**Background**
Police, fire and power-line crews need to look at people, roofs and masts from the air, by day and night and in rain. They drive to the site, unpack and fly within minutes. We want an industrial quadcopter with a gimbal camera for them, 20,000 a year.

**Goals**
- 42 minutes in the air with the camera fitted.
- 7.2 kg ready to fly with batteries and camera; take-off mass 9 kg at most; payload 2.7 kg, camera included.
- Camera: zoom and wide pictures by day, wide and tele thermal pictures, range to 1,000 m. It pans 280 degrees each way and tilts from 20 degrees above the horizon to straight down.
- Sense obstacles in all six directions. Hold position and heading beside steel structures.
- The loss of one battery must not bring it down.
- Crews change batteries and camera, and set the aircraft up, without tools.

**Constraints**
- At most 1 m between diagonally opposite rotor axes. Packed with its legs on and propellers off, it fits a 520 mm cube.
- Rain and hose jets to IP45, -20 to 50 °C.
- Landings at 3 g on both skids; stands ready to fly on an 8 degree slope.
- Existing payload brackets bolt under the belly with four M3 screws, 76 x 44 mm apart.
- The mechanical parts, without batteries, optics and electronics, should cost no more than €400 a set.
- We have an assembly hall, a small machine room and 3D printers. Regular suppliers cover sheet metal, forgings, composites, plastics and rubber, springs, light-alloy castings, bent tube, extrusions, circuit boards and finishing.

**Design reasoning**

**What the air asks of the rotors**
At 9 kg each of four rotors lifts 22 N in hover. Smaller propellers would pack more easily, but hover power rises as one over the diameter: 450 mm would take 18% more than 533 mm. So they are 533 mm across.

The motors stand 732 mm apart in front, 630 mm behind and 583 mm fore to aft, so the tips pass 50 mm apart. The diagonal is 895 mm.

Downwash is √(22.1 / (2 x 1.225 x 0.223)) = 6.4 m/s. At 70% rotor efficiency that takes 200 W a shaft, or 0.64 N m at 3,000 rpm. A direct-drive outrunner rated at 0.8 N m, 1.4 N m at its peak, covers it. At 120 rpm per volt it takes 10 A for 0.8 N m. Thrust follows torque, so the peak is 22 x 1.4 / 0.64 = 48 N, and the arms must carry that.

The motors hang under the arm tips. The wake then leaves the arm alone, and the tips' upper sides are free for antennas. The two satellite antennas sit on the rear tips, about 670 mm apart, which gives a heading without a compass.

**Two packs**
One large pack would weigh the same, but its failure ends the flight. Two 274 Wh packs in parallel each have to carry the aircraft alone: 800 W at the shafts, motors and drives that are 85% efficient and 40 W of electronics make about 980 W, or 27 A at 36 V, nearly empty. A rating of 29 A would leave little for wind. 30% more lift takes 27 A x 1.3^1.5 = 40 A, so cells, pack boards, contacts and leads are all rated for that. The leads are AWG12 in silicone, and 140 mm of it gives off 1.2 W at 40 A. The packs slide in from behind on either side of a narrow spine, and one quarter-turn lever laps over both.

**Arms that pass each other**
Arms that unplug would need sealed power connectors opened on every job, so they fold. Front arms fold back and rear arms fold forward along the same flanks, where in one plane they would collide. The rear hinges are therefore rolled 22 degrees, which lifts the tip of a folded rear arm 94 mm above the arm plane.

The tubes are carbon, 25 mm outside and 23 mm inside. At the hinge end's flange the peak moment is 48 N x 264 mm = 12.7 N m, which gives 29 MPa on a section modulus of 435 mm³. An aluminium tube of this size would weigh 53 g instead of 30 g.

A latch on the 4 mm hinge pin would leave the pin's play in the arm. Instead a union nut, M36 x 3, pulls on a cone of the hinge end until its metal face meets the root's. About 2 N m by hand gives some 310 N at a friction of 0.15. That holds the faces shut to 310 N x 15.8 mm = 4.9 N m at best, but hover at 9 kg gives 22 N x 290 mm = 6.4 N m. The faces then part below and the nut takes the pull. To stay shut at peak lift they need at least 48 N x 290 mm / 15.8 mm = 880 N. Wider faces must lower that need, or a lever on the nut must meet it; the moulded nut's strength and creep must be worked out for that pull, and stiffness and wear need a test. The nut is moulded in PBT with glass; a sprung ball clicks over ribs inside it. The ball alone can't be trusted to stop a nut that works like this from turning back until the arm folds in flight, so a catch lifted by hand must lock it. Still to be worked out is how it grips at whatever angle the nut comes tight, and clears the arms as they fold.

**A cast tub**
All loads meet in a die-cast tub with 1.8 mm walls. Each arm root has a forked tang held by four M3 screws. At peak lift the outer pair of a front root pulls 48 N x 402 mm / 20 mm = 965 N, or 480 N a screw. Plates over each pair of tangs tie them together.

A 3 g landing at 9 kg puts 132 N on each skid, 131 mm outside the tub's wall. That is 17 N m, or about 435 N on each lower socket screw. Two bars across the tub brace the walls. The carbon strut sees about 40 MPa.

At 20,000 a year, milling these shapes costs far too much. Die casting suits them, with 1.5 degrees of draft and machining only at seats, holes and threads. Magnesium would be a third lighter than aluminium A380, but dearer. The cost aim decides for A380, and the mass target pays for it.

**Cool but dry electronics**
The vision computer gives off 10 W. A closed box with outside fins would put metal and seams on the weather side. Instead a hollow extrusion stands in the front of the body as column and heat sink. A 40 mm fan draws air from meshed slots in the belly, up through its channels and out at the roof. A moulded nylon tray on top holds the sensors that look ahead, behind, sideways and up; one more module looks down.

Shells, nose and cover are moulded in PC-ABS with 2 mm walls. The foam tape between them is squeezed from 1.5 to 1 mm. The rotor motors stay open for cooling: shielded bearings, varnished windings, no shaft seals.

**A camera that turns nearly twice**
The camera hangs under the nose, below the propellers. Its farthest corner swings at √(50² + 56² + 38²) = 84 mm round an axis 103 mm up, so 19 mm remains to flat ground.

All three axes use the same direct-drive motor, rated at 0.15 N m. Yaw needs most: about 0.8 kg at 70 mm, brought to 90 degrees a second in 0.1 s, takes 0.06 N m. Gears would add play to the picture.

A slip ring would allow endless pan, but it adds cost and a wearing contact in the video line. Wires through hollow shafts do, if the turn is limited. A single fixed stop allows less than one turn; a loose ring between two teeth allows 330 degrees each way.

The gimbal twists 60 degrees into a three-lug socket and is locked by a plunger. The socket hangs on four silicone dampers, each with a pin that catches it if the rubber tears.

**Leads through moving arms**
Each arm gets an AWG16 pair behind a 20 A fuse, signal wires and an antenna cable. A loose coil in the tube pays out as the arm folds. The drive board sits on its motor's base, which cools it.

**Building and service**
1. Fit belly modules and power board, then the four arms, plates and root screws, antennas and the two bars.
2. Build heat sink, boards, tray, sensors and side shells as one unit, lower it on and screw it from below and at the sides.
3. Add nose, cover, legs, gimbal mount, gimbal, propellers and batteries.

A propeller comes off with two M3 screws, a leg with one hand-turned collar.

**Check against the brief**
The model that follows doesn't have the changes called for here and above yet; the arm nuts' pull and catch, the weight, the motors' openings and the propellers' screws hold up its release.
- Ready-to-fly mass 7.2 kg: missed, about 8.1 kg. Magnesium for the largest castings is the first remedy. It would save 0.9 kg only on 2.7 kg of castings, and they weigh less, so a weight list must find the rest, first in lighter cells that still hold 548 Wh and give 40 A from one pack; whether such cells can be had must still be checked. What the other changes add must be saved on top.
- 42 minutes: missed. About 840 W in hover from 548 Wh gives about 37 minutes with a small reserve. At 7.2 kg hover takes about 715 W, which gives 37 x 840 / 715 = 43 minutes. That is too close to 42 for guessed efficiencies, so a flight must show it.
- Payload 2.7 kg within 9 kg: missed, about 1.8 kg. Drives and leads are sized for 9 kg. The 0.9 kg to be saved closes this gap too, but only if none of it comes off the gimbal camera, which is part of the payload.
- Rotor diagonal: met, 895 mm.
- Packed size: met, about 420 x 435 x 460 mm. Folded blades left on need more room.
- Pan and tilt: met, 320 degrees each way in use, 30 degrees up to 120 down. Blades enter the picture above about 10 degrees toward a front rotor, and the legs do when looking aft; the buyer must be asked whether crews can work with that.
- Pictures and range: met on the modules' ratings, 20 x zoom, two thermal cores, 1,200 m.
- Six-way sensing: met in layout. Position and heading beside steel: to be tested.
- One battery lost: to be tested. Hover at 9 kg takes 27 A of the 40 A that one pack and its leads are rated for, which leaves 30% more lift for wind.
- No tools: met for batteries, camera and legs; missed for arms until a hand can give their nuts enough pull; missed for propellers, which need a hex key if they come off for packing. A catch on the shaft's end, worked by hand, must replace their two screws, at some cost and weight on each hub. The hub's nuts stand in holes of the bell and can carry the torque, once a way is found to take up their play of about 0.5 mm. The arm collars take four turns, which is slow; a timed trial must show that crews still fly within minutes.
- IP45 and temperature: missed at the rotor motors, since IP4X bars a 1 mm wire and their bells have 12 mm cooling holes. These need mesh, and the motors' cooling must then be worked out again. The rest is to be tested; the open motors and the gimbal's labyrinth gaps are the doubtful places. So are the cells at -20 °C: their output there must be measured, and the packs have no heater yet.
- 3 g landing: to be tested.
- 8 degree slope: met, it stands on 10 degrees ready to fly. With only the rear arms folded and the packs out it stands on less than 7, so the manual must keep crews from leaving it like that.
- Brackets: met, four M3 threads at 76 x 44 mm.
- €400: not costed; suppliers' quotes for the whole set must settle it. A380, one hinge end and rotor motor for all arms and one gimbal motor for three axes serve it; magnesium and the other changes will add to the cost.

design.py (build123d, millimetres) builds the pieces and their assembly, and ends with product, the parts list, where each made piece names the folder of its shop programs. Its other words: bodies: what moves as one, the first standing still; joins: how the copies of a body hold; joints: a tree, each at 0 in the pose drawn; stops: copies that meet at the end of a range; followers: pushed along until they touch; order: each copy with the way it comes from, and how far; show: about six seconds of the product at work; yearly: how many are made in a year; spec: the ratings, loads, sizes and flows of such a product; drives: what moves each axis; tools: tool points with their payload; balances: it walks, flies, swims or balances; harnesses: wires and cables with their ends, holds and runs, cut to length. Part 1 of 5:

FILE: design.py
"""Folding industrial quadcopter, 895 mm across the motors, with a three-axis gimbal camera under its nose."""
import math

from build123d import *



# ---- Layout. Body pieces have their origin amid the rotors, at the height of the arms.
ARM_Z = 287
FRONT_MOTOR, REAR_MOTOR = (366, -290), (315, 291)
FRONT_SWEEP, REAR_SWEEP = 30, 35
FRONT_REACH, REAR_REACH = 310, 289  # hinge to motor
REAR_SKEW = 22  # the rear hinges are rolled, so that these arms fold over the front ones
FRONT_FOLD, REAR_FOLD = 118, 128.7  # until a rear arm rests on the battery, past centre, and a front arm meets its collar
DRAFT, CAST_DRAFT = 0.6, 1.5
WALL, CAST_WALL = 2, 1.8
PITCH = {2: 0.4, 3: 0.5, 4: 0.7, 5: 0.8, 6: 1}  # ISO 261 coarse threads
PILOT = 1.8  # for 2.2 mm thread-forming screws
BALL_D = 3  # of the spring plungers

# ---- Body
BODY_HALF, FACE_HALF = 68, 33
NOSE_Y, NOSE_SEAM_Y, TAIL_Y = -115, -77, 135
BELLY_Z, RIM_Z, SKIRT_Z, EAVE_Z, CROWN_Z = -22, 17, 10, 131, 137
FLOOR_Z = BELLY_Z + CAST_WALL
HULL_HALF, HULL_FRONT = 65.9, -112.8
STEREO_X, STEREO_Z, STEREO_Y = 51, 113.5, -104
PILOT_CAMERA, RANGER, RANGER_PITCH = (-11, 112.5), (18, 112.5), 13
VENT = (-44, 50)
POST_Z, TRAY_Z = 10, 110
SINK_Y, SINK_T, SINK_HALF = -66, 4, 40
DUCTS, DUCT_PITCH, DUCT_FROM, DUCT_TO, FIN_T = 7, 5.7, 2.5, 18.7, 1.3  # closed air channels of the heat sink
SPINE_Y, SPINE_W, SPINE_T = 122.8, 20, 8
SIDE_EYE_Y, SIDE_EYE_Z, SIDE_BASE, SHORT_BASE = 22, 116.5, 170, 70
MODULE_T, EAR_T, BARREL_H = 8, 2, 4
LENS_D, RANGER_D, RANGER_BASE, BUTTON_D, PILOT_D = 9, 7, 12, 13, 17
FOAM_RING_D = {LENS_D: 12, RANGER_D: 11, BUTTON_D: 18, PILOT_D: 21}
EAR_Z, TAIL_LEAN = 115, 0.3  # the tail's draft brings it this much nearer at the rear lenses
DECK_Z = CROWN_Z - BARREL_H  # faces of the modules that look up
FAN_Y, FAN_Z, FAN_S, FAN_T, FAN_PITCH = -50, 119, 40, 10, 32
POWER_Z, POWER_Y, POWER_SIZE = -13, -1, (100, 70)
FLIGHT_Z, FLIGHT_SIZE, COMPUTER_Z = 32, (72, 40), 74
BOARD_T, SPACER_H = 1.6, 3
COMPASS_X, COMPASS_Y, COMPASS_SIZE = 38, 82, (14, 30)  # far from the packs' leads
TAPE_W, TAPE_T, SEAM_GAP, SHOULDER_H, MESH_T = 1.8, 1.5, 1, 1, 0.3  # foam tape in the seams and foam rings behind the windows are squeezed by a third
RIM_TAPE_Y, RIM_TAPE_Z = 80, 16.75  # behind the shells' skirts the tub's rim carries tape
TAIL_SKIRT_HALF, TAIL_SKIRT_Z = 20, 5  # at the tail the shells lap over the tub's rim and its notch
GROMMET_Y = -103.5
INLET_Y, INLET_SLOTS, INLET_PITCH = -45.2, 15, 6.4
PAYLOAD_HOLES = (76, 44)  # four M3 holes in the belly take a payload's bracket

# ---- Batteries
PACK_X, PACK_Z, PACK_W, PACK_H, PACK_L, LID_L = 43, 63, 64, 86, 175, 10
PACK_PLAY, PACK_PLUG_X, PACK_RIBS, PACK_RIB_PITCH = 0.3, -14, 16, 11
PACK_WALL, LID_TONGUE = 1.7, 1.2  # the tongue locates the lid for welding
PACK_PLUG, PACK_LEAD_IN, PACK_HOME_L, PACK_HOME_PLAY = (12, 16), 1, 14, 0.1  # the bay closes in on a pack before its plug meets the socket
PLUG_SEAL_D, PLUG_SEAL_BORE = 26, 22  # each pack's face closes on a foam ring round its plug
LEVER_L, LEVER_W, LEVER_T, LEVER_HUB_D, LEVER_BOSS_H, LEVER_TURN = 46, 15, 4, 21, 5.8, 90
LEVER_PIN_R, LEVER_BALL_R, LEVER_STROKE = 7.3, 8, 0.9  # its stop pin and its detent
LEVER_SHOULDER_L, LEVER_SPRING_H = 12, 4  # its wave washer holds both packs on their seals
TAIL_TAPES = ((TAIL_SKIRT_Z, PACK_Z - 10.5), (PACK_Z + 9, EAVE_Z - TAPE_T))  # the seam between the shells is taped below and above the lever's hub

# ---- Arm hinge: x runs out along the arm, the pin stands at y = PIN_Y
PIN_Y, PIN_D, KNUCKLE_D, KNUCKLE_H = 16, 4, 10, 36
FRONT_STUB, REAR_STUB, STUB_W, STUB_H, STUB_STEP = 58, 30, 30, 28, 1.2
TANG_L, TANG_W, TANG_H, TANG_GAP, NOTCH_W = 38, 24, 17, 8.4, 25.6
BRIDGE_T, BRIDGE_END = 1.5, (60, -72)  # a plate over each pair of tangs closes the tub there
SLOT_H, TONGUE_H, BUSH_FLANGE_T = 16.9, 14.3, 0.75
LOCK_D, LOCK_PITCH, LOCK_FROM, SPLIT_X = 36, 3, 9, 20  # M36 x 3 on the root's nose
CONE_R, CONE_X, FLANGE_X = 15.1, 42.5, 46  # the 45 degree cone by which the collar draws the arm onto the root
DETENT_X, DETENT_R, DETENT_STROKE, DETENT_RIBS = 38.5, 15.2, 0.7, 24  # a sprung ball clicks over ribs in the collar
COLLAR_D, COLLAR_L, COLLAR_FLUTES, COLLAR_BAND = 42, 41, 14, 7
TUBE_D, TUBE_BORE, SPIGOT_L, TUBE_END = 25, 23, 35, -3
TUBE_KEY_W, TUBE_KEY_L, TUBE_PEG_D, TUBE_PEG_X = 4, 4, 4, -20  # keys at the hinge and a peg in the mount set the rotor's axis

# ---- Arm tip: origin on the motor's axis, at the height of the tube
MOUNT_H, MOUNT_HALF, MOUNT_BACK, MOUNT_END, CLAMP_END = 28, 15.5, -28, 33, -38
CLAMP_D, CLAMP_GAP, CLAMP_LUG_Y, CAP_END, TIP_SQUEEZE = 30, 1.2, 17.5, -2.2, 0.3
MAST = [(CLAMP_GAP, -1, 33, 15.5), (16, -0.5, 32.7, 15.2), (28, 3, 32, 13.5), (42, 6, 31.5, 11.5), (95, 10, 29, 8.5)]  # z, from x, to x, half width
NECK = [(CLAMP_GAP, -1, 33, 15.5), (16, -0.5, 32.7, 15.2), (24, 5, 32.6, 15), (35, 5.3, 32.4, 14.8)]
RTK_X, RTK_Z, RTK_TOP, RTK_FLANGE_D, RTK_FOOT_D, RTK_TOP_D = 23, 35, 74, 55, 49, 42
LAMP_Z, LIGHT_PIPE_Z, MAST_SCREW_X = -17, -22, 16

# ---- Rotor motor: z = 0 is its top face
MOTOR_D, MOTOR_H, STATOR_D, STATOR_BORE, STACK_TOP, STACK_H = 67, 26, 60, 38, -8, 9
MAGNET_D, SHAFT_D, COLLET_D = 64.2, 8, 10.4
BEARING_D, BEARING_W, SEAT_TOP, SEAT_END = 16, 5, -3, -19  # 688 bearings
BEARING_SEAT_R = (BEARING_D + 0.03) / 2  # outer rings are bonded: a warm aluminium seat would let a pressed one go
DRIVE_Z, DRIVE_PAD_T = 3, 3.5  # the thermal pad is squeezed under the bridge
PIVOT_R, PLATE_T, HUB_GAP, SLEEVE_D, BLADE_ROOT_D, BLADE_ROOT_T = 17, 2, 8, 6, 15, 7
PROP_D, PROP_PITCH, PROPELLER_SCREW_R = 533, 254, 10.5
BLADE_Z = -MOTOR_H - PLATE_T - HUB_GAP / 2
# from the pivot, chord, thickness, share of the full pitch angle
BLADE = [(4, 11.5, 4.4, 0), (14, 16, 4.4, 0.1), (29, 28, 4.2, 0.42), (50, 42, 4, 0.8), (76, 47, 3.8, 1), (110, 44, 3.5, 1), (150, 37, 3, 1),
         (188, 30, 2.5, 1), (218, 23, 2.1, 1), (238, 16, 1.8, 1), (PROP_D / 2 - PIVOT_R, 9, 1.5, 1)]

# ---- Legs: origin amid the skid, z up the strut
SKID_X, LEG_Y, LEG_LEAN, SKID_L, SKID_D, STRUT_D = 197, 15, 25, 290, 20, 22
FOOT_D, FOOT_L, TEE_HALF, TEE_H, TEE_LUG_T, STRUT_FROM = 26, 36, 46, 58, 7.4, 13
SOCKET_FROM, SOCKET_D, SOCKET_BORE, KEY_AT = 240, 29, 19, 21
SOCKET_PITCH, BRACE_Z, BRACE_X, BRACE_W, BRACE_T = 38, 10.5, 60, 8, 3  # two braces across the tub keep the legs from spreading
LEG_THREAD, LEG_PITCH, LEG_THREAD_L, PLUG_FLANGE_T = 27, 1.5, 12, 3  # M27 x 1.5
STRUT_KEY_W = 2  # notches at both ends of a strut set the skid fore and aft

# ---- Gimbal mount
GIMBAL_Y, SOCKET_Z, CAMERA_Z = -108, 230, 103
ROD_D, TRUSS_SCREW_X, RAIL_X, RAIL_Z, RAIL_L = 6, 16, 48, -38.5, 62
FRONT_DAMPER, REAR_DAMPER, DAMPER_LEAN, DAMPER_L, DAMPER_D = (70, -140, -71), (57, -62, -57), 35, 16, 15
RING_D, RING_T, DAMPER_NECK, DAMPER_HEAD_D, DAMPER_HEAD_T = 16, 2.6, 7.5, 11, 2.4
DROP_PIN_D, DROP_PIN_TOP, DROP_PIN_PLAY = 3, 13, 3  # a pin through each damper catches the gimbal after 3 mm
COUPLING_D, COUPLING_H, COUPLING_BORE, COUPLING_NECK, LEDGE_T = 49, 13, 39.2, 34, 3
GRIP_D, GRIP_H = 39.6, 9
LUGS, LUG_R, LUG_T, LUG_FILLET, TWIST, RAMP_H = ((30, 17), (150, 17), (270, 23)), 19.3, 2.5, 2, 60, 0.7  # angle and half width of each lug: they enter one way only
NECK_TOP, PLUG_TOP, COUPLING_RING = 10, 12.5, (23, 2)  # an O-ring seals the contacts and presses the lugs onto their ledges

# ---- Gimbal: origin on the yaw axis, at the height of the other two. One motor serves all three; z = 0 is its mounting face
YAW, ROLL, TILT = -3, 2, 25
YAW_STOP, ROLL_STOPS, TILT_STOPS = 330, (-90, 60), (-42.5, 132.5)  # hard stops
CAMERA_AHEAD = 18  # of the yaw axis, which balances the arm
POD_H, POD_D, POD_STATOR_D, POD_STATOR_BORE, POD_MAGNET_D, POD_SHAFT_BORE = 22, 33, 28, 18.5, 31, 5.5
POD_FLANGE_T, POD_SEAT_END, POD_FLOOR, POD_STACK_TOP, POD_STACK_H = 3, -16.6, -18, -4.5, 12
POD_HUB_D, POD_SHAFT_FLANGE, POD_SHAFT_TOP, POD_THREAD_END, POD_NUT_PITCH = 10, (23, 1.5), 4, -1.5, 0.75  # M8 x 0.75
POD_NUT_FLATS, POD_NUT_H, ENCODER_D, ENCODER_H = 10, 2, 14, 2  # the encoder ring lies on the nut, close under the angle sensor
DRUM_D, CAN_BORE, ROOM_D, WEB_T, CAP_T, ARM_WALL = 37, 33.8, 32, 2, 1.5, 1.7
POD_BOARD_D, POD_BOARD_T, LEAD_R = 30, 1, 11.8
HEAD_D, HEAD_FROM, HEAD_TO, HEAD_RECESS, YAW_ARM_W = 41, 86, 99, 4, 20
STOP_RING, STOP_LUG_H, STOP_LUG = (16.7, 18.8, 1.2), 1.6, 180 - YAW_STOP / 2  # a loose ring between two teeth gives the yaw axis its two turns
STOP_PIN_D, STOP_PIN_L, ROLL_PIN_R, TILT_PIN_R, TILT_PIN_SEAT = 3, 10, 21, 15, 7
HUB_FROM, HUB_TO, ELBOW_Y, ROLL_END = 70, 82.5, 106 - CAMERA_AHEAD, 125 - CAMERA_AHEAD
YOKE_IN, YOKE_OUT, YOKE_H, STRIP_T, SEAT_STOCK = 54, 67, 28, 0.8, 0.7
CAMERA_HALF, CAMERA_FRONT, CAMERA_SEAM, CAMERA_BACK, HOOD = 50, -56, 48, 56, 5
CAMERA_LOW, CAMERA_STEP, CAMERA_HIGH, CHEEK_D, CHEEK_X = -38, 30, 37, 48, 50.5
CAMERA_WALL, GASKET_T, GASKET_GAP, OPTICS_BOSS_H = 1.6, 0.6, 0.5, 4.5
ZOOM, WIDE, WIDE_THERMAL, TELE_THERMAL, RANGEFINDER = (-22, -12), (0, 17), (-26, 21), (26, -17), (27, 13)
IMAGE_T = 19.4


# ---- Places
def place(at, out=(0, 0, 1), x=None):
    return Location(Plane(at, x_dir=x, z_dir=out))


def point(frame, x=0, y=0, z=0):
    return [round(v, 4) for v in (frame * Pos(x, y, z)).position]


def way(frame, x=0, y=0, z=0):
    return [round(v, 6) for v in (frame * Pos(x, y, z)).position - frame.position]


def each(frames, places):
    return [f * p for f in frames for p in places]


def ring_of(radius, angles, z=0):
    return [Rot(Z=a) * Pos(radius, 0, z) for a in angles]


def pair(apart):
    return [Pos(s * apart / 2, 0, 0) for s in (1, -1)]


def slope(angle):
    return math.tan(math.radians(angle))


BOTH = (1, -1)
HERE, FLIP = Location(), Rot(X=180)
FORWARD, BACKWARD = Rot(X=90), Rot(X=-90)  # z turned to -y and to +y
BODY = Pos(0, 0, ARM_Z)

# Arms in turn: front right, front left, rear left, rear right
SIDES = (1, -1, -1, 1)
HEADINGS = (-FRONT_SWEEP, 180 + FRONT_SWEEP, 180 - REAR_SWEEP, REAR_SWEEP)
REACHES = (FRONT_REACH, FRONT_REACH, REAR_REACH, REAR_REACH)
STUBS = (FRONT_STUB, FRONT_STUB, REAR_STUB, REAR_STUB)
TIP_SEATS = [Pos(s * x, y) * Rot(Z=h) for s, (x, y), h in zip(SIDES, (FRONT_MOTOR, FRONT_MOTOR, REAR_MOTOR, REAR_MOTOR), HEADINGS)]
ROOT_SEATS = [t * Pos(-r, 0, 0) * Rot(X=a) for t, r, a in zip(TIP_SEATS, REACHES, (0, 0, REAR_SKEW, -REAR_SKEW))]
SEAMS = [r * Pos(-s, 0, 0) for r, s in zip(ROOT_SEATS, STUBS)]
TIPS = each([BODY], TIP_SEATS)
HINGES = [BODY * r * turn for r, turn in zip(ROOT_SEATS, (HERE, FLIP, HERE, FLIP))]
MOTORS = each(TIPS, [Pos(0, 0, -MOUNT_H)])
ROTORS = [Pos(m.position) for m in MOTORS]
PIVOTS = ring_of(PIVOT_R, (0, 180))
PROPELLER_SCREWS = ring_of(PROPELLER_SCREW_R, (90, 270))
BLADES = each(ROTORS, each(PIVOTS, [Pos(0, 0, BLADE_Z)]))
TANG_SCREWS = [Pos(x, s * 8.5, TANG_H / 2) for x in (-14, -34) for s in BOTH]
BRIDGE_SCREWS = [Pos(s * BRIDGE_END[0], BRIDGE_END[1], TANG_H / 2) for s in BOTH]
REAR_UP = Vector(way(SEAMS[3], z=1))
REAR_BRIDGE = place((0, 100, (Vector(point(SEAMS[3], z=TANG_H / 2)) - (0, 100, 0)).dot(REAR_UP) / REAR_UP.Z), (0, REAR_UP.Y, REAR_UP.Z), (1, 0, 0))  # y runs where the tangs' tops meet
REAR_BRIDGE_RISE = math.degrees(math.asin(-REAR_UP.X))
DETENT = Pos(DETENT_X, 0, DETENT_R)
CLAMP_SCREWS = [Pos(x, s * CLAMP_LUG_Y, 0) for x in (-7, -25) for s in BOTH]
MOTOR_SCREWS = [Pos(a * 16, b * 19.5, 0) for a in BOTH for b in BOTH]
DRIVE_SCREWS = [Pos(x, s * y, 0) for x, y in ((19, 9), (-20.3, 10.2)) for s in BOTH]
MAST_SCREWS = [place((MAST_SCREW_X, s * (MOUNT_HALF - 0.05), 4.5), (0, s, 0)) for s in BOTH]
RTK_SCREWS = ring_of(RTK_FLANGE_D / 2, (45, 135, 225, 315))
LAMP = place((MOUNT_END, 0, LAMP_Z), (1, 0, 0), (0, 1, 0))
LIGHT_PIPE = Pos(0, LIGHT_PIPE_Z - LAMP_Z, 0)

LEGS = [Pos(s * SKID_X, LEG_Y, FOOT_D / 2) * Rot(Z=90 - 90 * s) * Rot(Y=-LEG_LEAN) for s in BOTH]
LEG_TOPS = each(LEGS, [Pos(0, 0, SOCKET_FROM)])
HULL_SIDES = [place((s * HULL_HALF, LEG_Y, RIM_Z), (s, 0, -slope(CAST_DRAFT)), (0, s, 0)) for s in BOTH]
SOCKET_SEAT = LEG_TOPS[0].inverse() * BODY * HULL_SIDES[0]
SOCKET_SCREWS = [Pos(s * SOCKET_PITCH / 2, y, 0) for s in BOTH for y in (-16, -31)]
BRACES = [Pos(0, LEG_Y + s * SOCKET_PITCH / 2, BRACE_Z) for s in BOTH]
BRACE_SCREWS = [Pos(s * BRACE_X, 0, 0) for s in BOTH]
TEE_SCREWS = [Pos(-15.5, y, 4.5) for y in (-40, -27, 27, 40)]

SKIRT_SCREWS = {s: [place((s * HULL_HALF, y, 13.5), (s, 0, 0)) for y in (-60, 72)] for s in BOTH}
SPINE_SCREWS = [(-22, 63), (96, 34), (96, 92)]
POSTS = [Pos(s * SINK_HALF, SINK_Y + 3.5, 0) for s in BOTH] + [Pos(0, SPINE_Y - 6.5, 0)]
POWER_SCREWS = [Pos(a * 45, b * 30, 0) for a in BOTH for b in BOTH]
PAYLOAD_SCREWS = [Pos(a * PAYLOAD_HOLES[0] / 2, b * PAYLOAD_HOLES[1] / 2, BELLY_Z - 3) * FLIP for a in BOTH for b in BOTH]
FLIGHT_SCREWS = [Pos(a * 32, b * 16, 0) for a in BOTH for b in BOTH]
COMPUTER_SCREWS = [Pos(s * SINK_HALF, 0, 0) for s in BOTH]
FAN_SCREWS = [Pos(s * FAN_PITCH / 2, FAN_Y + s * FAN_PITCH / 2, 0) for s in BOTH]
COVER_SCREWS = [Pos(s * 47, y, 0) for s in BOTH for y in (-58, 104)]
POWER = Pos(0, POWER_Y, POWER_Z)
FLIGHT = Pos(0, SINK_Y - SPACER_H, FLIGHT_Z) * FORWARD
COMPUTER = Pos(0, SINK_Y, COMPUTER_Z) * FORWARD
CONTACTS = [Pos(s * (PACK_X + PACK_PLUG_X), SINK_Y + SINK_T, PACK_Z) * BACKWARD for s in BOTH]
CONTACT_SCREWS = [Pos(-2, y, 0) for y in (-13, 21)]
PACKS = [Pos(s * PACK_X, TAIL_Y, PACK_Z) * FORWARD * Rot(Z=90 - 90 * s) for s in BOTH]  # z runs forward from the rear face
PACK_GATE, PLUG_SEAL_SEAT = Pos(6, 0, 0), Pos(PACK_PLUG_X, 0, PACK_L + SEAM_GAP) * FLIP
LEVER = Pos(0, TAIL_Y, PACK_Z) * BACKWARD
LEVER_PIN, LEVER_BALL = Pos(0, -LEVER_PIN_R, 0), Pos(0, LEVER_BALL_R, 0)
TAIL_TAPE_AT = Pos((SEAM_GAP - TAPE_T) / 2, TAIL_Y - WALL / 2, 0)  # stuck on the right shell's edge
COMPASSES = [Pos(s * COMPASS_X, COMPASS_Y, EAR_Z) for s in BOTH]
COMPASS_SCREWS = [Pos(0, s * 12, 0) for s in BOTH]

# Small modules: z = 0 is the face, and two ears take the screws
EARS = {"eyes": 46, "beacon": 13, "button": 13, "port": 13, "radio": 27}
BELLY_MODULES = [("eyes", Pos(0, 46, FLOOR_Z) * FLIP), ("beacon", Pos(0, 89, FLOOR_Z) * Rot(Z=90) * FLIP), ("radio", Pos(0, 63, FLOOR_Z) * FLIP)]
DECK_MODULES = [("eyes", Pos(0, 58, DECK_Z)), ("beacon", Pos(0, 0, DECK_Z)), ("button", Pos(0, 92, DECK_Z))] + [("port", Pos(s * 40, 18, DECK_Z) * Rot(Z=90)) for s in BOTH]
FRONT_EYES = Pos(0, -88, STEREO_Z) * FORWARD
REAR_EYES = place((0, TAIL_Y - 4.2, SIDE_EYE_Z), (0, 1, 0), (-1, 0, 0))
SIDE_EYES = [place((s * (BODY_HALF - BARREL_H), SIDE_EYE_Y, SIDE_EYE_Z), (s, 0, 0), (0, s, 0)) for s in BOTH]
EDGE_EARS = [(FRONT_EYES, 48), (REAR_EYES, 24), (SIDE_EYES[0], 58), (SIDE_EYES[1], 58)]
EDGE_SCREWS = [Pos(*point(f, s * half, 0, -MODULE_T - 4)[:2], EAR_Z) for f, half in EDGE_EARS for s in BOTH]
BELLY_SCREWS = [f * Pos(s * EARS[kind], 0, EAR_T - MODULE_T) * FLIP for kind, f in BELLY_MODULES for s in BOTH]
DECK_SCREWS = [f * Pos(s * EARS[kind], 0, -MODULE_T) for kind, f in DECK_MODULES for s in BOTH]
PILOT_SEAT = Pos(PILOT_CAMERA[0], PILOT_CAMERA[1] - STEREO_Z, 0)
PILOT_SCREWS = [Pos(s * 13.5, 0, 0) for s in BOTH]
INERTIAL = Pos(0, 30, TRAY_Z + WALL)

TRUSS_Y = NOSE_Y - ROD_D / 2 - 0.2
TRUSS_SCREWS = [Pos(s * TRUSS_SCREW_X, NOSE_Y, 0) * FORWARD for s in BOTH]
HANGER_SCREWS = [Pos(s * 24, REAR_DAMPER[1], BELLY_Z) * FLIP for s in BOTH]
RAILS = [Pos(s * RAIL_X, REAR_DAMPER[1] - 3.5, RAIL_Z) * FORWARD for s in BOTH]
DAMPERS = [Pos(s * x, y, z) * Rot(Y=s * DAMPER_LEAN) for x, y, z in (FRONT_DAMPER, REAR_DAMPER) for s in BOTH]
COUPLING = Pos(0, GIMBAL_Y, SOCKET_Z)
LOWER_RINGS = [COUPLING.inverse() * BODY * d * Pos(0, 0, -DAMPER_L) for d in DAMPERS]
LID_SCREWS = ring_of(22, (45, 135, 225, 315), COUPLING_H)
CATCH = place((0, COUPLING_NECK / 2, 7.5), (0, 1, 0))
NECK_SCREWS = [Rot(Z=a) * CATCH for a in (-90, 105)]

YAWED = Pos(0, GIMBAL_Y, CAMERA_Z) * Rot(Z=YAW)
AHEAD = Pos(0, -CAMERA_AHEAD, 0)
ROLLED = YAWED * AHEAD * Rot(Y=ROLL)
CAMERA = ROLLED * Rot(X=TILT)
YAW_POD = Pos(0, 0, HEAD_TO - HEAD_RECESS + POD_H)
ROLL_POD = place((0, HUB_TO + POD_H, 0), (0, 1, 0), (-1, 0, 0))
ROLL_DRUM = AHEAD * ROLL_POD
PITCH_POD = place((YOKE_IN - POD_H, 0, 0), (-1, 0, 0), (0, 0, 1))
PODS = [Pos(0, GIMBAL_Y, CAMERA_Z) * YAW_POD, YAWED * ROLL_DRUM, CAMERA * PITCH_POD]
BELLS = [YAWED * YAW_POD, ROLLED * ROLL_POD, ROLLED * PITCH_POD]
POD_SCREWS = ring_of(12.5, (30, 150, 270))
BELL_SCREWS = ring_of(9, (0, 120, 240))
POD_BOARD_SCREWS = ring_of(11.8, (0, 180))
LEAD_HOLE = ring_of(LEAD_R, (222,))[0]
CAN_SCREWS = ring_of(21.3, (60, 180, 300), YOKE_IN - POD_H - CHEEK_X)
IDLER = place((-YOKE_IN - WEB_T, 0, 0), (-1, 0, 0), (0, 0, 1))
ROLL_PIN = Rot(Y=-sum(ROLL_STOPS) / 2) * place((-ROLL_PIN_R, HUB_TO - 0.5, 0), (0, 1, 0))
TILT_PIN = IDLER * ring_of(TILT_PIN_R, (180,), -WEB_T)[0] * FLIP
CAPS = [YAWED * Pos(0, 0, HEAD_FROM) * FLIP, YAWED * Pos(0, ROLL_END, 0) * BACKWARD, ROLLED * Pos(0, HUB_FROM, 0) * FORWARD] + [ROLLED * place((s * YOKE_OUT, 0, 0), (s, 0, 0)) for s in BOTH]
OPTICS = Pos(0, CAMERA_FRONT + HOOD + WALL, 0) * FORWARD  # the inner face of the camera's front wall
BACK_SCREWS = [Pos(x, CAMERA_SEAM, z) * BACKWARD for x, z in ((43.5, -31.5), (-43.5, -31.5), (44, 24), (-43.5, 30.5))]
LENS_FACE = OPTICS * Pos(0, 0, -GASKET_GAP)
IMAGE = LENS_FACE * Pos(*ZOOM, -82) * FLIP
IMAGE_SCREWS = [Pos(0, s * 16, 0) for s in BOTH]


# ---- Sketches and features
def outline(corners, inset=0):
    """A sketch through corners (x, y) or (x, y, radius), drawn in by inset."""
    spots = [Vector(c[0], c[1]) for c in corners]
    hand = math.copysign(1, sum(a.cross(b).Z for a, b in zip(spots, spots[1:] + spots[:1])))
    turns = []
    for k, corner in enumerate(corners):
        a, b = (spots[k] - spots[k - 1]).normalized(), (spots[(k + 1) % len(spots)] - spots[k]).normalized()
        at = spots[k] + Vector(-a.Y - b.Y, a.X + b.X) * (hand * inset / (1 + a.dot(b)))
        if len(corner) < 3:
            turns.append([at])
            continue
        radius, half = max(corner[2] - inset * hand * math.copysign(1, a.cross(b).Z), 0.3), math.acos(a.dot(b)) / 2
        run = radius * math.tan(half)
        turns.append([at - a * run, at + (b - a).normalized() * (radius / math.cos(half) - radius), at + b * run])
    edges = []
    for turn, following in zip(turns, turns[1:] + turns[:1]):
        if len(turn) == 3:
            edges.append(Edge.make_three_point_arc(*turn))
        edges.append(Edge.make_line(turn[-1], following[0]))
    return Face(Wire(edges))


def box(x0, x1, y0, y1, *radius):
    return [(x0, y0, *radius), (x1, y0, *radius), (x1, y1, *radius), (x0, y1, *radius)]


def centred(w, h, *radius, at=(0, 0)):
    return box(at[0] - w / 2, at[0] + w / 2, at[1] - h / 2, at[1] + h / 2, *radius)


def mirrored(half):
    """Corners for x > 0, completed about the y axis."""
    return half + [(-c[0], *c[1:]) for c in reversed(half)]


SIDEWAYS = Location(Plane.YZ)  # sketch in y and z, built along x


def blend(sections, on=HERE, mode=Mode.ADD):
    """A ruled loft through (corners, height, inset)."""
    return loft([on * Pos(0, 0, z) * outline(corners, inset) for corners, z, inset in sections], ruled=True, mode=mode)


def stepped(corners, levels, on=HERE, mode=Mode.ADD):
    """One outline at several (height, inset): drafted walls with broken edges."""
    return blend([(corners, z, inset) for z, inset in levels], on, mode)


def pad(corners, start, end, draft=0, inset=0, on=HERE, mode=Mode.ADD):
    """An extrusion that narrows toward its end by the draft."""
    if draft:
        return stepped(corners, [(start, inset), (end, inset + abs(end - start) * slope(draft))], on, mode)
    return extrude(on * Pos(0, 0, start) * outline(corners, inset), end - start, dir=Plane(on).z_dir, mode=mode)


def pocket(*sizes, **options):
    return pad(*sizes, **options, mode=Mode.SUBTRACT)


def parted(corners, half, draft=CAST_DRAFT, on=HERE, mode=Mode.ADD):
    """A pad drafted both ways from the parting plane."""
    return stepped(corners, [(-half, half * slope(draft)), (0, 0), (half, half * slope(draft))], on, mode)


def turned(profile, on=HERE, mode=Mode.ADD):
    """A revolve of (radius, z) or (radius, z, fillet) about z."""
    return revolve(on * FORWARD * outline(profile), Axis(on.position, Plane(on).z_dir), mode=mode)


def sector(profile, start, end, on=HERE, mode=Mode.ADD):
    """A revolve about z from one angle to another."""
    return revolve(on * Rot(Z=start) * FORWARD * outline(profile), Axis(on.position, Plane(on).z_dir), end - start, mode=mode)


def peg(on, d, start, end, draft=0):
    plane = Plane(on * Pos(0, 0, start) * (HERE if end > start else FLIP))
    length = abs(end - start)
    return Solid.make_cone(d / 2, d / 2 - length * slope(draft), length, plane) if draft else Solid.make_cylinder(d / 2, length, plane)


def bosses(places, d, start, end, draft=0):
    add([peg(on, d, start, end, draft) for on in places])


def holes(places, d, start, end, draft=0):
    add([peg(on, d, start, end, draft) for on in places], mode=Mode.SUBTRACT)


def drilled(table):
    """Rows of (kind, diameter, depth, places); a place lies on the face and points out of it. Blind threads are drilled three pitches deeper."""
    for kind, d, depth, places in table:
        holes(places, d, 0.3, -depth)
        if kind == "blind thread":
            holes(places, d - PITCH[d], -depth, -depth - 3 * PITCH[d])


def rods(spots):
    """Round bars from spot to spot, with a ball at each knee."""
    spots = [Vector(s) for s in spots]
    add([peg(place(a, b - a), ROD_D, 0, (b - a).length) for a, b in zip(spots, spots[1:])] + [Pos(s) * Solid.make_sphere(ROD_D / 2 + 0.15) for s in spots[1:]])


def lifted(places, z):
    return each(places, [Pos(0, 0, z)])


def under(places, z):
    return each(places, [Pos(0, 0, z) * FLIP])


# ---- Body
HULL = mirrored([(32.1, HULL_FRONT, 6), (HULL_HALF, -79, 6), (HULL_HALF, 90.2, 8), (36.2, 132.7, 8)])
PLAN = mirrored([(FACE_HALF, NOSE_Y, 9), (BODY_HALF, -80, 5), (BODY_HALF, 118, 10), (54, TAIL_Y, 10)])
FRAME_HOLES = [
    ("blind thread", 3, 7.5, lifted(each(SEAMS, TANG_SCREWS), -TANG_H)),
    ("blind thread", 3, 5.8, each(BRACES, BRACE_SCREWS)),
    ("blind thread", 3, 7.5, BRIDGE_SCREWS),
    ("blind thread", 3, 5, PAYLOAD_SCREWS),
    ("thread", 3, 10.5, each(HULL_SIDES, SOCKET_SCREWS)),
    ("thread", 3, 8, lifted(TRUSS_SCREWS, -2.6)),
    ("thread", 3, 8, HANGER_SCREWS),
    ("thread", 2, 7, SKIRT_SCREWS[1] + SKIRT_SCREWS[-1]),
    ("blind thread", 2, 5, each([POWER], POWER_SCREWS)),
    ("blind thread", 2, 4.3, BELLY_SCREWS),
    ("plain", 3.4, 4.5, lifted(POSTS, POST_Z)),
]


def hull_levels(inset, top=RIM_Z):
    drawn = lambda z: inset + (RIM_Z - z) * slope(CAST_DRAFT)
    knee = BELLY_Z + 2.5 + inset * 0.4
    return [(top, drawn(top)), (knee, drawn(knee)), (BELLY_Z + inset, drawn(knee) + knee - BELLY_Z - inset)]


FRONT_NOTCH, NOTCH_LEAN = box(-13, 4, -NOTCH_W / 2, NOTCH_W / 2), 3


def rear_window(seam, grow=0):
    """The opening for a rear tang as a slide that draws along x sees it: corners in y and z."""
    spots = [point(seam, -1.5, a * (TANG_W / 2 + 1.5 + grow), b * (TANG_H / 2 + 0.7 + grow)) for a, b in ((-1, -1), (1, -1), (1, 1), (-1, 1))]
    return [(y, z, 1) for _, y, z in spots]


def make_centre_frame(cast=False):
    """Die-cast tub that carries arms, legs and all else."""
    root = FLOOR_Z - 0.5
    with BuildPart() as frame:
        stepped(HULL, hull_levels(0))
        stepped(HULL, hull_levels(CAST_WALL, RIM_Z + 1), mode=Mode.SUBTRACT)
        pocket(box(-80, 80, RIM_TAPE_Y, 150), RIM_TAPE_Z, RIM_Z + 1)
        seat = -TANG_H / 2
        for seam in SEAMS[:2]:  # posts and ribs under the front tangs
            bosses(lifted(each([seam], TANG_SCREWS), -TANG_H), 6.4, 0, root - seat, -2)
            for s in BOTH:
                pad(box(-34, -14, s * 8.5 - 1, s * 8.5 + 1), seat - 2, root, -2, on=seam)
            pocket(FRONT_NOTCH, seat, RIM_Z + 1, -NOTCH_LEAN, on=seam)
        room = stepped(HULL, hull_levels(1), mode=Mode.PRIVATE)
        for s in BOTH:  # the foremost posts are tied to the wall
            add(room & pad([(s * x, y) for x, y in ((28.2, -106.4), (28.2, -114), (41, -111.5), (32.8, -104.5))], seat - 0.4, root, -2, mode=Mode.PRIVATE))
        for inner in TANG_SCREWS[2:]:
            x, y, _ = point(SEAMS[0] * inner)
            pad(box(-x, x, y - 1, y + 1), seat - 2.5, root, -2)
        for seam, tip, side in zip(SEAMS[2:], TIP_SEATS[2:], SIDES[2:]):  # slanted saddles under the rear tangs
            level = tip * Pos(-REAR_REACH - REAR_STUB, 0, 0)
            tops = sorted(point(level.inverse() * seam, 0, side * w, -TANG_H / 2)[1:] for w in (-16, 12))
            saddle = [(tops[0][0] - 0.7, root), (tops[1][0] + 0.7, root), tuple(tops[1]), tuple(tops[0])]
            for screw in TANG_SCREWS[::2]:
                x = screw.position.X
                rib = pad(box(x - 3, x + 3, -25, 25), 2, root - 1, -CAST_DRAFT, on=level, mode=Mode.PRIVATE)
                add(rib & pad(saddle, x - 5, x + 5, on=level * SIDEWAYS, mode=Mode.PRIVATE))
            pad(box(-34, -2.5, -1, 1), seat - 4, root, -2, on=level)
            pocket(rear_window(seam), side * 42, side * 64, on=SIDEWAYS)
        pad(mirrored([(28, 106), (28, 109.5), (4.6, 109.5), (4.6, 115)]), seat + 0.5, root, -2)  # this rib ties the saddles together
        pad(box(-37.5, 37.5, 106.2, 109.3), seat - 4.4, root, -2)
        pocket(centred(SPINE_T + 0.4, 8, at=(0, SPINE_Y + SPINE_W / 2)), POST_Z - 0.2, RIM_Z + 1, -2)  # this notch keeps the spine post square
        for s in BOTH:  # ribs on the walls take the screws of legs, front bridge, shells and truss
            for y, w, t, top in ((LEG_Y - SOCKET_PITCH / 2, 6.5, 9, BRACE_Z), (LEG_Y + SOCKET_PITCH / 2, 6.5, 9, BRACE_Z), (BRIDGE_END[1], 6.5, 9, -seat), (-60, 5, 5, RIM_Z - 0.5), (72, 5, 5, RIM_Z - 0.5)):
                pad(box(s * (HULL_HALF - t), s * (HULL_HALF - 1.7), y - w / 2, y + w / 2), top, FLOOR_Z + 0.9, -0.6)
                pad(box(s * (HULL_HALF - t - 0.6), s * (HULL_HALF - 2.4), y - w / 2 - 0.6, y + w / 2 + 0.6), FLOOR_Z + 1.2, root)
            pad(box(s * (SINK_HALF + 4.5), s * (HULL_HALF - 4.5), -62, -60), -9, root, -2)
            pad(box(s * TRUSS_SCREW_X - 3.2, s * TRUSS_SCREW_X + 3.2, HULL_FRONT + 2, HULL_FRONT + 6.5), 5, root + 0.3, -1)
        bosses(each([POWER], POWER_SCREWS), 5, 0, root - POWER_Z, -3)
        bosses(BELLY_SCREWS, 5, 0, -6, -3)
        bosses(HANGER_SCREWS, 6.4, -7, -1, -3)
        bosses(POSTS, 10, POST_Z, root, -2)
        holes(POSTS, 6.4, POST_Z - 3, BELLY_Z - 1, -2)
        for k in range(INLET_SLOTS):  # air inlet
            pocket(centred(INLET_PITCH - 2, 16.4, 1.5, at=(INLET_PITCH * (k - INLET_SLOTS // 2), INLET_Y)), BELLY_Z - 1, FLOOR_Z + 1)
        bosses(PAYLOAD_SCREWS, 7, 0, -3.5, -20)
        bosses(PAYLOAD_SCREWS, 6.4, -8.3, -4, -3)
        pocket(centred(10, 5, 1.5, at=(0, REAR_DAMPER[1])), BELLY_Z - 0.1, BELLY_Z + 0.4, 10)  # clears the rear truss's gate
        eyes, beacon = BELLY_MODULES[0][1], BELLY_MODULES[1][1]
        eye_holes(eyes, SHORT_BASE, -1, 3)
        holes([beacon], BUTTON_D + 0.6, -1, 3)
        holes([Pos(0, GROMMET_Y, BELLY_Z)], 6, -1, 3)
        if not cast:
            drilled(FRAME_HOLES)
    return frame.part


BRACE_L, BRACE_HOLES = 2 * BRACE_X + 7, [("plain", 3.2, BRACE_T + 0.5, lifted(BRACE_SCREWS, BRACE_T))]


def make_cross_brace():
    with BuildPart() as brace:
        pad(centred(BRACE_L, BRACE_W), 0, BRACE_T)
        drilled(BRACE_HOLES)
    return brace.part


FRONT_BRIDGE = mirrored([(31.8, -110.2, 3), (63.5, -78.5, 3), (63.5, -68, 3)])
FRONT_BRIDGE_WINDOW = mirrored([(9, -91.5, 4), (17.5, -87, 4), (17.5, -73, 4)])  # for the tower's and the gimbal's leads
FRONT_BRIDGE_HOLES = [(3.2, *point(on)[:2]) for on in each(SEAMS[:2], TANG_SCREWS) + BRIDGE_SCREWS] + [(9, s * 43, -78) for s in BOTH]


def make_front_bridge():
    """Takes the front arms' moments to each other and into the side walls"""
    with BuildPart() as bridge:
        add(make_flat(FRONT_BRIDGE, FRONT_BRIDGE_HOLES, BRIDGE_T))
        pocket(FRONT_BRIDGE_WINDOW, -1, BRIDGE_T + 1)
    return bridge.part


WING = Rot(Y=-REAR_BRIDGE_RISE)
REAR_WING = [(30.5, -22.2, 4), (51.5, -8.5, 4), (38, 12.5, 4), (25, 4, 10)]
REAR_WING_HOLES = [(3.2, *point((REAR_BRIDGE * WING).inverse() * SEAMS[3] * on)[:2]) for on in TANG_SCREWS]
WING_FROM = 2 * BRIDGE_T * slope(REAR_BRIDGE_RISE)  # the bend's inside radius is one thickness


def make_rear_bridge():
    """Bent to lie on both rear tangs"""
    front, back = REAR_WING[0][1], REAR_WING[-1][1]
    with BuildPart() as bridge:
        pad([(WING_FROM, front), *REAR_WING, (WING_FROM, back)], 0, BRIDGE_T, on=WING)
        for d, x, y in REAR_WING_HOLES:
            holes([WING * Pos(x, y, 0)], d, -1, BRIDGE_T + 1)
        mirror(about=Plane.YZ)
        revolve(WING * Pos(WING_FROM, 0, 0) * SIDEWAYS * outline(box(front, back, 0, BRIDGE_T)), Axis((WING * Pos(WING_FROM, 0, 2 * BRIDGE_T)).position, (0, 1, 0)), 2 * REAR_BRIDGE_RISE)
    return bridge.part


NOTCH_FACE = SEAMS[0].inverse() * place((*HULL[1][:2], 0), (1, -1, 0), (0, 0, 1))


def make_right_root_seal():
    """Fills the tub's notch round a front tang"""
    half, top = NOTCH_W / 2 + 0.15, RIM_Z + TANG_H / 2
    with BuildPart() as seal:
        pad(mirrored([(half, -TANG_H / 2 - 0.2), (half + top * slope(NOTCH_LEAN), RIM_Z + 0.35)]), -14, 0, on=SIDEWAYS)
        pad(centred(200, 200), -0.5, -2, on=NOTCH_FACE, mode=Mode.INTERSECT)
        for s in BOTH:
            pocket(box(s * (TANG_GAP / 2 + 0.2), s * (TANG_W / 2 - 0.2), -TANG_H, TANG_H / 2 - 0.1), -15, 1, on=SIDEWAYS)
        holes([SIDEWAYS], HARNESS_BORE, -15, 1)
    return seal.part


def make_left_root_seal():
    with BuildPart() as seal:
        add(make_right_root_seal())
        mirror(about=Plane.XZ, mode=Mode.REPLACE)
    return seal.part


def shoulders(places, d):
    """Seats for the foam rings round lenses of this diameter"""
    bosses(places, FOAM_RING_D[d] - 0.2, 0, SHOULDER_H)


def eye_shoulders(base, on=HERE, lower=0):
    shoulders(lifted(each([on], pair(base)), -lower), LENS_D)
    shoulders(each([on], pair(RANGER_BASE)), RANGER_D)


def eye_holes(on, base, start, end):
    """Windows for a stereo pair and the infrared ranger between them."""
    holes(each([on], pair(base)), LENS_D + 0.6, start, end)
    holes(each([on], pair(RANGER_BASE)), RANGER_D + 0.6, start, end)


NOSE_PLAN = mirrored([(FACE_HALF, NOSE_Y, 9), (BODY_HALF, -80, 5), (BODY_HALF, -60)])
SEAL_LEDGE = [(29, -114), (32.5, -114), (52, -94.5), (52, -89.6), (29, -112.6)]  # bears on a root seal
CHEEK_SEAM = [(69, 98), (42, 83), (42, 24), (42.8, 24), (42.8, 82.5), (69, 97.1)]


def tang_relief(side, mode=Mode.ADD):
    """Where the nose is thinned from inside to clear a front tang"""
    plan = [(side * x, y) for x, y in ((32, -112), (41, -117.2), (41, -100), (32, -100))]
    return pad(plan, -12, 12, mode=mode) & pad(centred(100, TANG_H + 3), 98, 120, 2, on=FORWARD, mode=mode)


def make_nose():
    front = lambda x, z: Pos(x, 0, z) * BACKWARD
    eyes = [front(s * STEREO_X, STEREO_Z) for s in BOTH]
    with BuildPart() as nose:
        stepped(NOSE_PLAN, [(BELLY_Z, 1), (BELLY_Z + 4, 0), (EAVE_Z - SEAM_GAP, 0)])
        sunk = pad(NOSE_PLAN, 0, EAVE_Z, inset=0.4, mode=Mode.PRIVATE)
        for s, seam in zip(BOTH, SEAMS):
            add(pad([(s * x, z) for x, z in CHEEK_SEAM], 81, 120, on=FORWARD, mode=Mode.PRIVATE) - sunk, mode=Mode.SUBTRACT)
            flare = [(-14, 0.5, 15), (-6, 0.2, 4), (-0.3, 0, 2)]  # the face flows out into the arm stubs
            blend([(box(-STUB_W / 2 - wide, STUB_W / 2 + wide, -STUB_H / 2 - high / 3, STUB_H / 2 + high, 6), x, 0) for x, wide, high in flare], seam * SIDEWAYS)
        bosses([front(*PILOT_CAMERA)], 33, NOSE_Y + 0.2, NOSE_Y - 2, 55)
        pad(centred(17, 30, 8, at=RANGER), -NOSE_Y - 0.2, -NOSE_Y + 1.6, 45, on=FORWARD)
        for eye in eyes:
            turned([(0, -84), (11, -84), (8.5, STEREO_Y - 1, 2), (0, STEREO_Y - 1)], eye)
        turned([(0, -93), (10, -93), (8.5, -104, 5), (4.5, -109), (0, -109)], front(*VENT))
        pocket(NOSE_PLAN[:2] + [(BODY_HALF, -50), (-BODY_HALF, -50)] + NOSE_PLAN[-2:], BELLY_Z - 1, EAVE_Z + 1, inset=WALL)
        pocket(box(-80, 80, NOSE_SEAM_Y, -50), BELLY_Z - 1, EAVE_Z + 1)
        for s in BOTH:
            pocket(box(s * 39.8, s * 80, BELLY_Z - 5, STUB_H / 2 + 0.1), 70, 125, -0.7, on=FORWARD)
            add(tang_relief(s, Mode.PRIVATE), mode=Mode.SUBTRACT)
            pad([(s * x, y) for x, y in SEAL_LEDGE], RIM_Z + 0.1, RIM_Z + 1.3)
        holes(eyes, 16, -80, STEREO_Y + 1, 4)
        holes(eyes, 9.8, -90, -110)
        holes([front(*VENT)], 15, -92, -104, 7)
        holes([front(*VENT)], 5, -100, -112)
        holes([front(*PILOT_CAMERA)], 18, NOSE_Y + 3, NOSE_Y - 3, -8)
        holes([front(RANGER[0], RANGER[1] + s * RANGER_PITCH / 2) for s in BOTH], 9.4, NOSE_Y + 3, NOSE_Y - 3, -2)
        bosses(TRUSS_SCREWS, 8, -1, -2.55)
        holes(TRUSS_SCREWS, 3.4, 1, -4)
    return nose.part


PACK = [(-PACK_W / 2, -PACK_H / 2, 6), (-3.5, -PACK_H / 2), (-2.5, 2 - PACK_H / 2), (2.5, 2 - PACK_H / 2), (3.5, -PACK_H / 2), (PACK_W / 2, -PACK_H / 2, 5),
        (PACK_W / 2, PACK_H / 2, 5), (3.5, PACK_H / 2), (2.5, PACK_H / 2 - 2), (-2.5, PACK_H / 2 - 2), (-3.5, PACK_H / 2), (-PACK_W / 2, PACK_H / 2, 6)]  # rail grooves
BAY = [(PACK_W if c[0] == PACK_W / 2 else c[0], *c[1:]) for c in PACK]
BAY_WALL = [(-PACK_W / 2, 0.3 - PACK_H / 2, 6), (PACK_W, -0.7 - PACK_H / 2), (PACK_W, 0.7 + PACK_H / 2), (-PACK_W / 2, PACK_H / 2 - 0.3, 6)]
SHELL_PLAN = [(-10, -90), (BODY_HALF, -90), (BODY_HALF, 118, 10), (54, TAIL_Y - 0.55, 10), (-10, TAIL_Y + 0.1)]

def make_right_shell(pilots=True):
    """Half of the upper body: side of the tower, battery bay with its rails, half of the spine."""
    across, front = [place((0, y, z), (1, 0, 0)) for y, z in SPINE_SCREWS], TAIL_Y - PACK_L - WALL - 0.5
    with BuildPart() as shell:
        pad(SHELL_PLAN, TAIL_SKIRT_Z, EAVE_Z - SEAM_GAP)
        pocket(SHELL_PLAN, 0, EAVE_Z + 1, inset=WALL)
        walls = pad(BAY_WALL, 0, PACK_L + 2 * WALL, DRAFT, -PACK_PLAY - WALL, PACKS[0], Mode.PRIVATE)
        add(walls & pad([(-10, front + 0.1), (BODY_HALF, front - 0.8), *SHELL_PLAN[2:]], 0, EAVE_Z, inset=0.7, mode=Mode.PRIVATE))
        bosses(across, 5.5 if pilots else 8, 0, 14, -1)
        plays = [(-1, PACK_PLAY), (PACK_L - PACK_HOME_L - 6, PACK_PLAY), (PACK_L - PACK_HOME_L, PACK_HOME_PLAY), (PACK_L, PACK_HOME_PLAY)]
        stepped(BAY, [(z, z * slope(DRAFT) - play) for z, play in plays], PACKS[0], Mode.SUBTRACT)
        pocket([(0, NOSE_SEAM_Y + SEAM_GAP), (80, NOSE_SEAM_Y + SEAM_GAP), (80, -100), (-20, -100), (-20, 150), (0, 150)], 0, EAVE_Z + 1)
        pocket(box(TAIL_SKIRT_HALF, 80, -100, 150), 0, SKIRT_Z)
        pocket(box(TAIL_SKIRT_HALF, 80, 86, 150), 0, RIM_Z + 0.1)  # the skirt ends ahead of the rear arm
        for start, end in TAIL_TAPES:
            pocket(centred(SEAM_GAP, 3 * WALL, at=(0, TAIL_Y)), start - 1, end + 1)
        pocket(centred(14, 18, 2, at=(PACK_PLUG_X, 0)), PACK_L - 1, PACK_L + WALL + 1, on=PACKS[0])
        holes([PACKS[0] * PLUG_SEAL_SEAT], PLUG_SEAL_D + 0.4, 0, TAPE_T)
        holes([PACKS[0] * PACK_GATE], 8, PACK_L - 1, PACK_L + 0.7)  # clears the pack's gate
        bosses([SIDE_EYES[0] * Pos(s * SIDE_BASE / 2, 0, 0) for s in BOTH], 16, 3.5, 6, 35)
        eye_holes(SIDE_EYES[0], SIDE_BASE, 0, 7)
        eye_holes(REAR_EYES, SHORT_BASE, 1, 8)
        holes([LEVER], 4.3, 1, -3)
        holes([LEVER * LEVER_PIN], STOP_PIN_D + 0.3, 1, -3)
        holes([LEVER * LEVER_BALL], 5.3, 1, -3)
        holes(SKIRT_SCREWS[1], 2.4, -1, 3)
        if pilots:
            holes(across, PILOT, -1, 7)
        else:
            holes(across, 2.5, -1, 3)
            holes(across, 4.8, WALL, 15, -1)
    return shell.part


def make_left_shell():
    with BuildPart() as shell:
        add(make_right_shell(pilots=False))
        mirror(about=Plane.YZ, mode=Mode.REPLACE)
    return shell.part


PORT, TETHER, TETHER_D = centred(16, 9, 2), Pos(22, 0, 0), 2.5
LOUVRE_MESH = (55, 50)
LOUVRE = centred(68, 62, 8, at=(0, FAN_Y))
CROWN = [(EAVE_Z - 2.5, -1.4), (EAVE_Z + 1, -1.3), (EAVE_Z + 2.2, 0), (CROWN_Z - 0.7, 9), (CROWN_Z, 15)]


def make_top_cover():
    with BuildPart() as cover:
        stepped(PLAN, CROWN)
        pad(LOUVRE, CROWN_Z - 0.3, CROWN_Z + 2.5, 60)
        pocket(PLAN, EAVE_Z - 3, EAVE_Z, 2, -0.25)
        stepped(PLAN, [(EAVE_Z - 0.2, 2), (CROWN_Z - WALL - 0.7, 9.5), (CROWN_Z - WALL, 15)], mode=Mode.SUBTRACT)
        pocket(LOUVRE, CROWN_Z - WALL - 0.3, CROWN_Z + 0.5, 60, 0.6)
        for k in range(-3, 4):
            pocket(centred(3.4, 46, 1.5, at=(7.8 * k, FAN_Y)), CROWN_Z + 4, EAVE_Z, 1)
        for s in BOTH:  # these two slots are blind, to keep rain off the cameras
            slot = pad(centred(28, 5, 1, at=(s * 17, NOSE_Y + 7.5)), CROWN_Z + 1, EAVE_Z, 1, mode=Mode.PRIVATE)
            add(slot - stepped(PLAN, [(z - 0.8, inset) for z, inset in CROWN], mode=Mode.PRIVATE), mode=Mode.SUBTRACT)
        for kind, on in DECK_MODULES:
            inside = on * Pos(0, 0, BARREL_H - WALL) * FLIP
            if kind == "eyes":
                eye_shoulders(SHORT_BASE, inside)
                eye_holes(on, SHORT_BASE, 0, 6)
            elif kind == "port":
                pocket(PORT, 0, 6, on=on)
                holes([on * TETHER], TETHER_D, 0, 6)
            else:
                shoulders([inside], BUTTON_D)
                holes([on], BUTTON_D + 0.6, 0, 6)
        holes(COVER_SCREWS, 2.6, EAVE_Z, CROWN_Z + 1)
    return cover.part


def make_port_cap():
    """With a tab to pull it by, a bead that catches under the cover, and a tether"""
    with BuildPart() as cap:
        stepped(centred(24, 15, 3), [(0, 0), (0.6, 0.05), (1.2, 0.6)])
        stepped(PORT, [(0, -0.15), (-WALL, -0.15), (-WALL - 0.4, -0.5), (-WALL - 1.4, 0.4)])
        pad(centred(1.8, 9, 0.6, at=(-9.8, 0)), 1, 4.2, 3)
        pad(box(10, TETHER.position.X + 3, -2.5, 2.5, 2), 0, 0.8)
        turned([(0, 0), (TETHER_D / 2 + 0.1, 0), (TETHER_D / 2 + 0.1, -WALL), (TETHER_D / 2 + 0.6, -WALL - 0.1), (0.7, -WALL - 2.5), (0, -WALL - 2.5)], TETHER)
    return cap.part


SHROUD_FOOT, SHROUD_MOUTH, SHROUD_H = centred(FAN_S, FAN_S, 3.4), centred(*LOUVRE_MESH, 3.4), CROWN_Z + 0.5 - FAN_Z - FAN_T
SHROUD_BORE = [(SHROUD_FOOT, -3, 0.1), (SHROUD_FOOT, 0.4, 0.1), (SHROUD_MOUTH, SHROUD_H - 1.1, 1.2), (SHROUD_MOUTH, SHROUD_H, 1.1)]


def make_fan_shroud():
    """Grips the fan, and leads all its air to the louvre"""
    with BuildPart() as shroud:
        blend([(SHROUD_FOOT, -3, -1), (SHROUD_FOOT, 0, -1.1), (SHROUD_MOUTH, SHROUD_H - 1.5, 0.1), (SHROUD_MOUTH, SHROUD_H - 0.1, 0)])
        blend(SHROUD_BORE, mode=Mode.SUBTRACT)
    return shroud.part


def make_eave_tape():
    with BuildPart() as tape:
        pad(PLAN, 0, TAPE_T, inset=0.2)
        pocket(PLAN, -1, TAPE_T + 1, inset=0.2 + TAPE_W)
    return tape.part


def make_rim_tape():
    with BuildPart() as tape:
        pad(HULL, 0, TAPE_T)
        pocket(HULL, -1, TAPE_T + 1, inset=TAPE_W)
        pad(box(SPINE_T / 2 + 1, 80, RIM_TAPE_Y, 150), -1, TAPE_T + 1, mode=Mode.INTERSECT)
    return tape.part


TRAY = mirrored([(55.5, -79.5, 3), (55.5, 108, 3), (42, 122.3, 3)])


def make_sensor_tray():
    """Holds the stereo pairs to each other, and carries fan, inertial module, compasses and top cover"""
    top = TRAY_Z + WALL
    with BuildPart() as tray:
        pad(TRAY, TRAY_Z, top, 1)
        for s in BOTH:
            pad(box(s * 21, s * 22.4, -27, 112), top, top + 4, 1)
            pocket(box(s * 25, s * 35, -76, -50, 3), TRAY_Z - 1, top + 1)  # cable ways
        pocket(centred(32, 20, 4, at=(0, 74)), TRAY_Z - 1, top + 1)
        plenum = centred(FAN_S, FAN_S, 3.4, at=(0, FAN_Y))  # the fan draws on the heat sink's channels alone
        pad(plenum, FAN_Z, top, -1)
        pocket(plenum, FAN_Z + 1, top, 1, 1.3)
        pocket(box(-12.5, 12.5, SINK_Y + DUCT_FROM, SINK_Y + DUCT_TO - 2), TRAY_Z - 1, top + 1)
        pocket(box(1.6 - FAN_S / 2, FAN_S / 2 - 1.6, SINK_Y + DUCT_FROM + 1, SINK_Y + DUCT_TO), TRAY_Z - 1, top + 1)
        for places, z in ((EDGE_SCREWS + each(COMPASSES, COMPASS_SCREWS), EAR_Z), (DECK_SCREWS, DECK_Z - MODULE_T), (lifted(COVER_SCREWS, CROWN_Z - WALL), CROWN_Z - WALL)):
            bosses(places, 5, 0, top - z - 0.5, -1)
            holes(places, PILOT, 1, -6)
            if z > EAR_Z:
                holes(places, 2.4, -6, TRAY_Z - z - 1, -1)
        feet = [Pos(a * FAN_PITCH / 2, FAN_Y + b * FAN_PITCH / 2, 0) for a in BOTH for b in BOTH]
        bosses(feet, 6, FAN_Z, top - 0.5, -1)
        holes(feet, 2.3, top, FAN_Z + 1)
        holes(POSTS, 3.4, TRAY_Z - 1, top + 1)
    return tray.part


DUCTS_HALF = (DUCTS * DUCT_PITCH + FIN_T) / 2
SINK = mirrored([(DUCTS_HALF, DUCT_TO + FIN_T), (DUCTS_HALF, SINK_T), (SINK_HALF - 3, SINK_T), (SINK_HALF - 3, 7), (SINK_HALF + 3.5, 7), (SINK_HALF + 3.5, 0)])
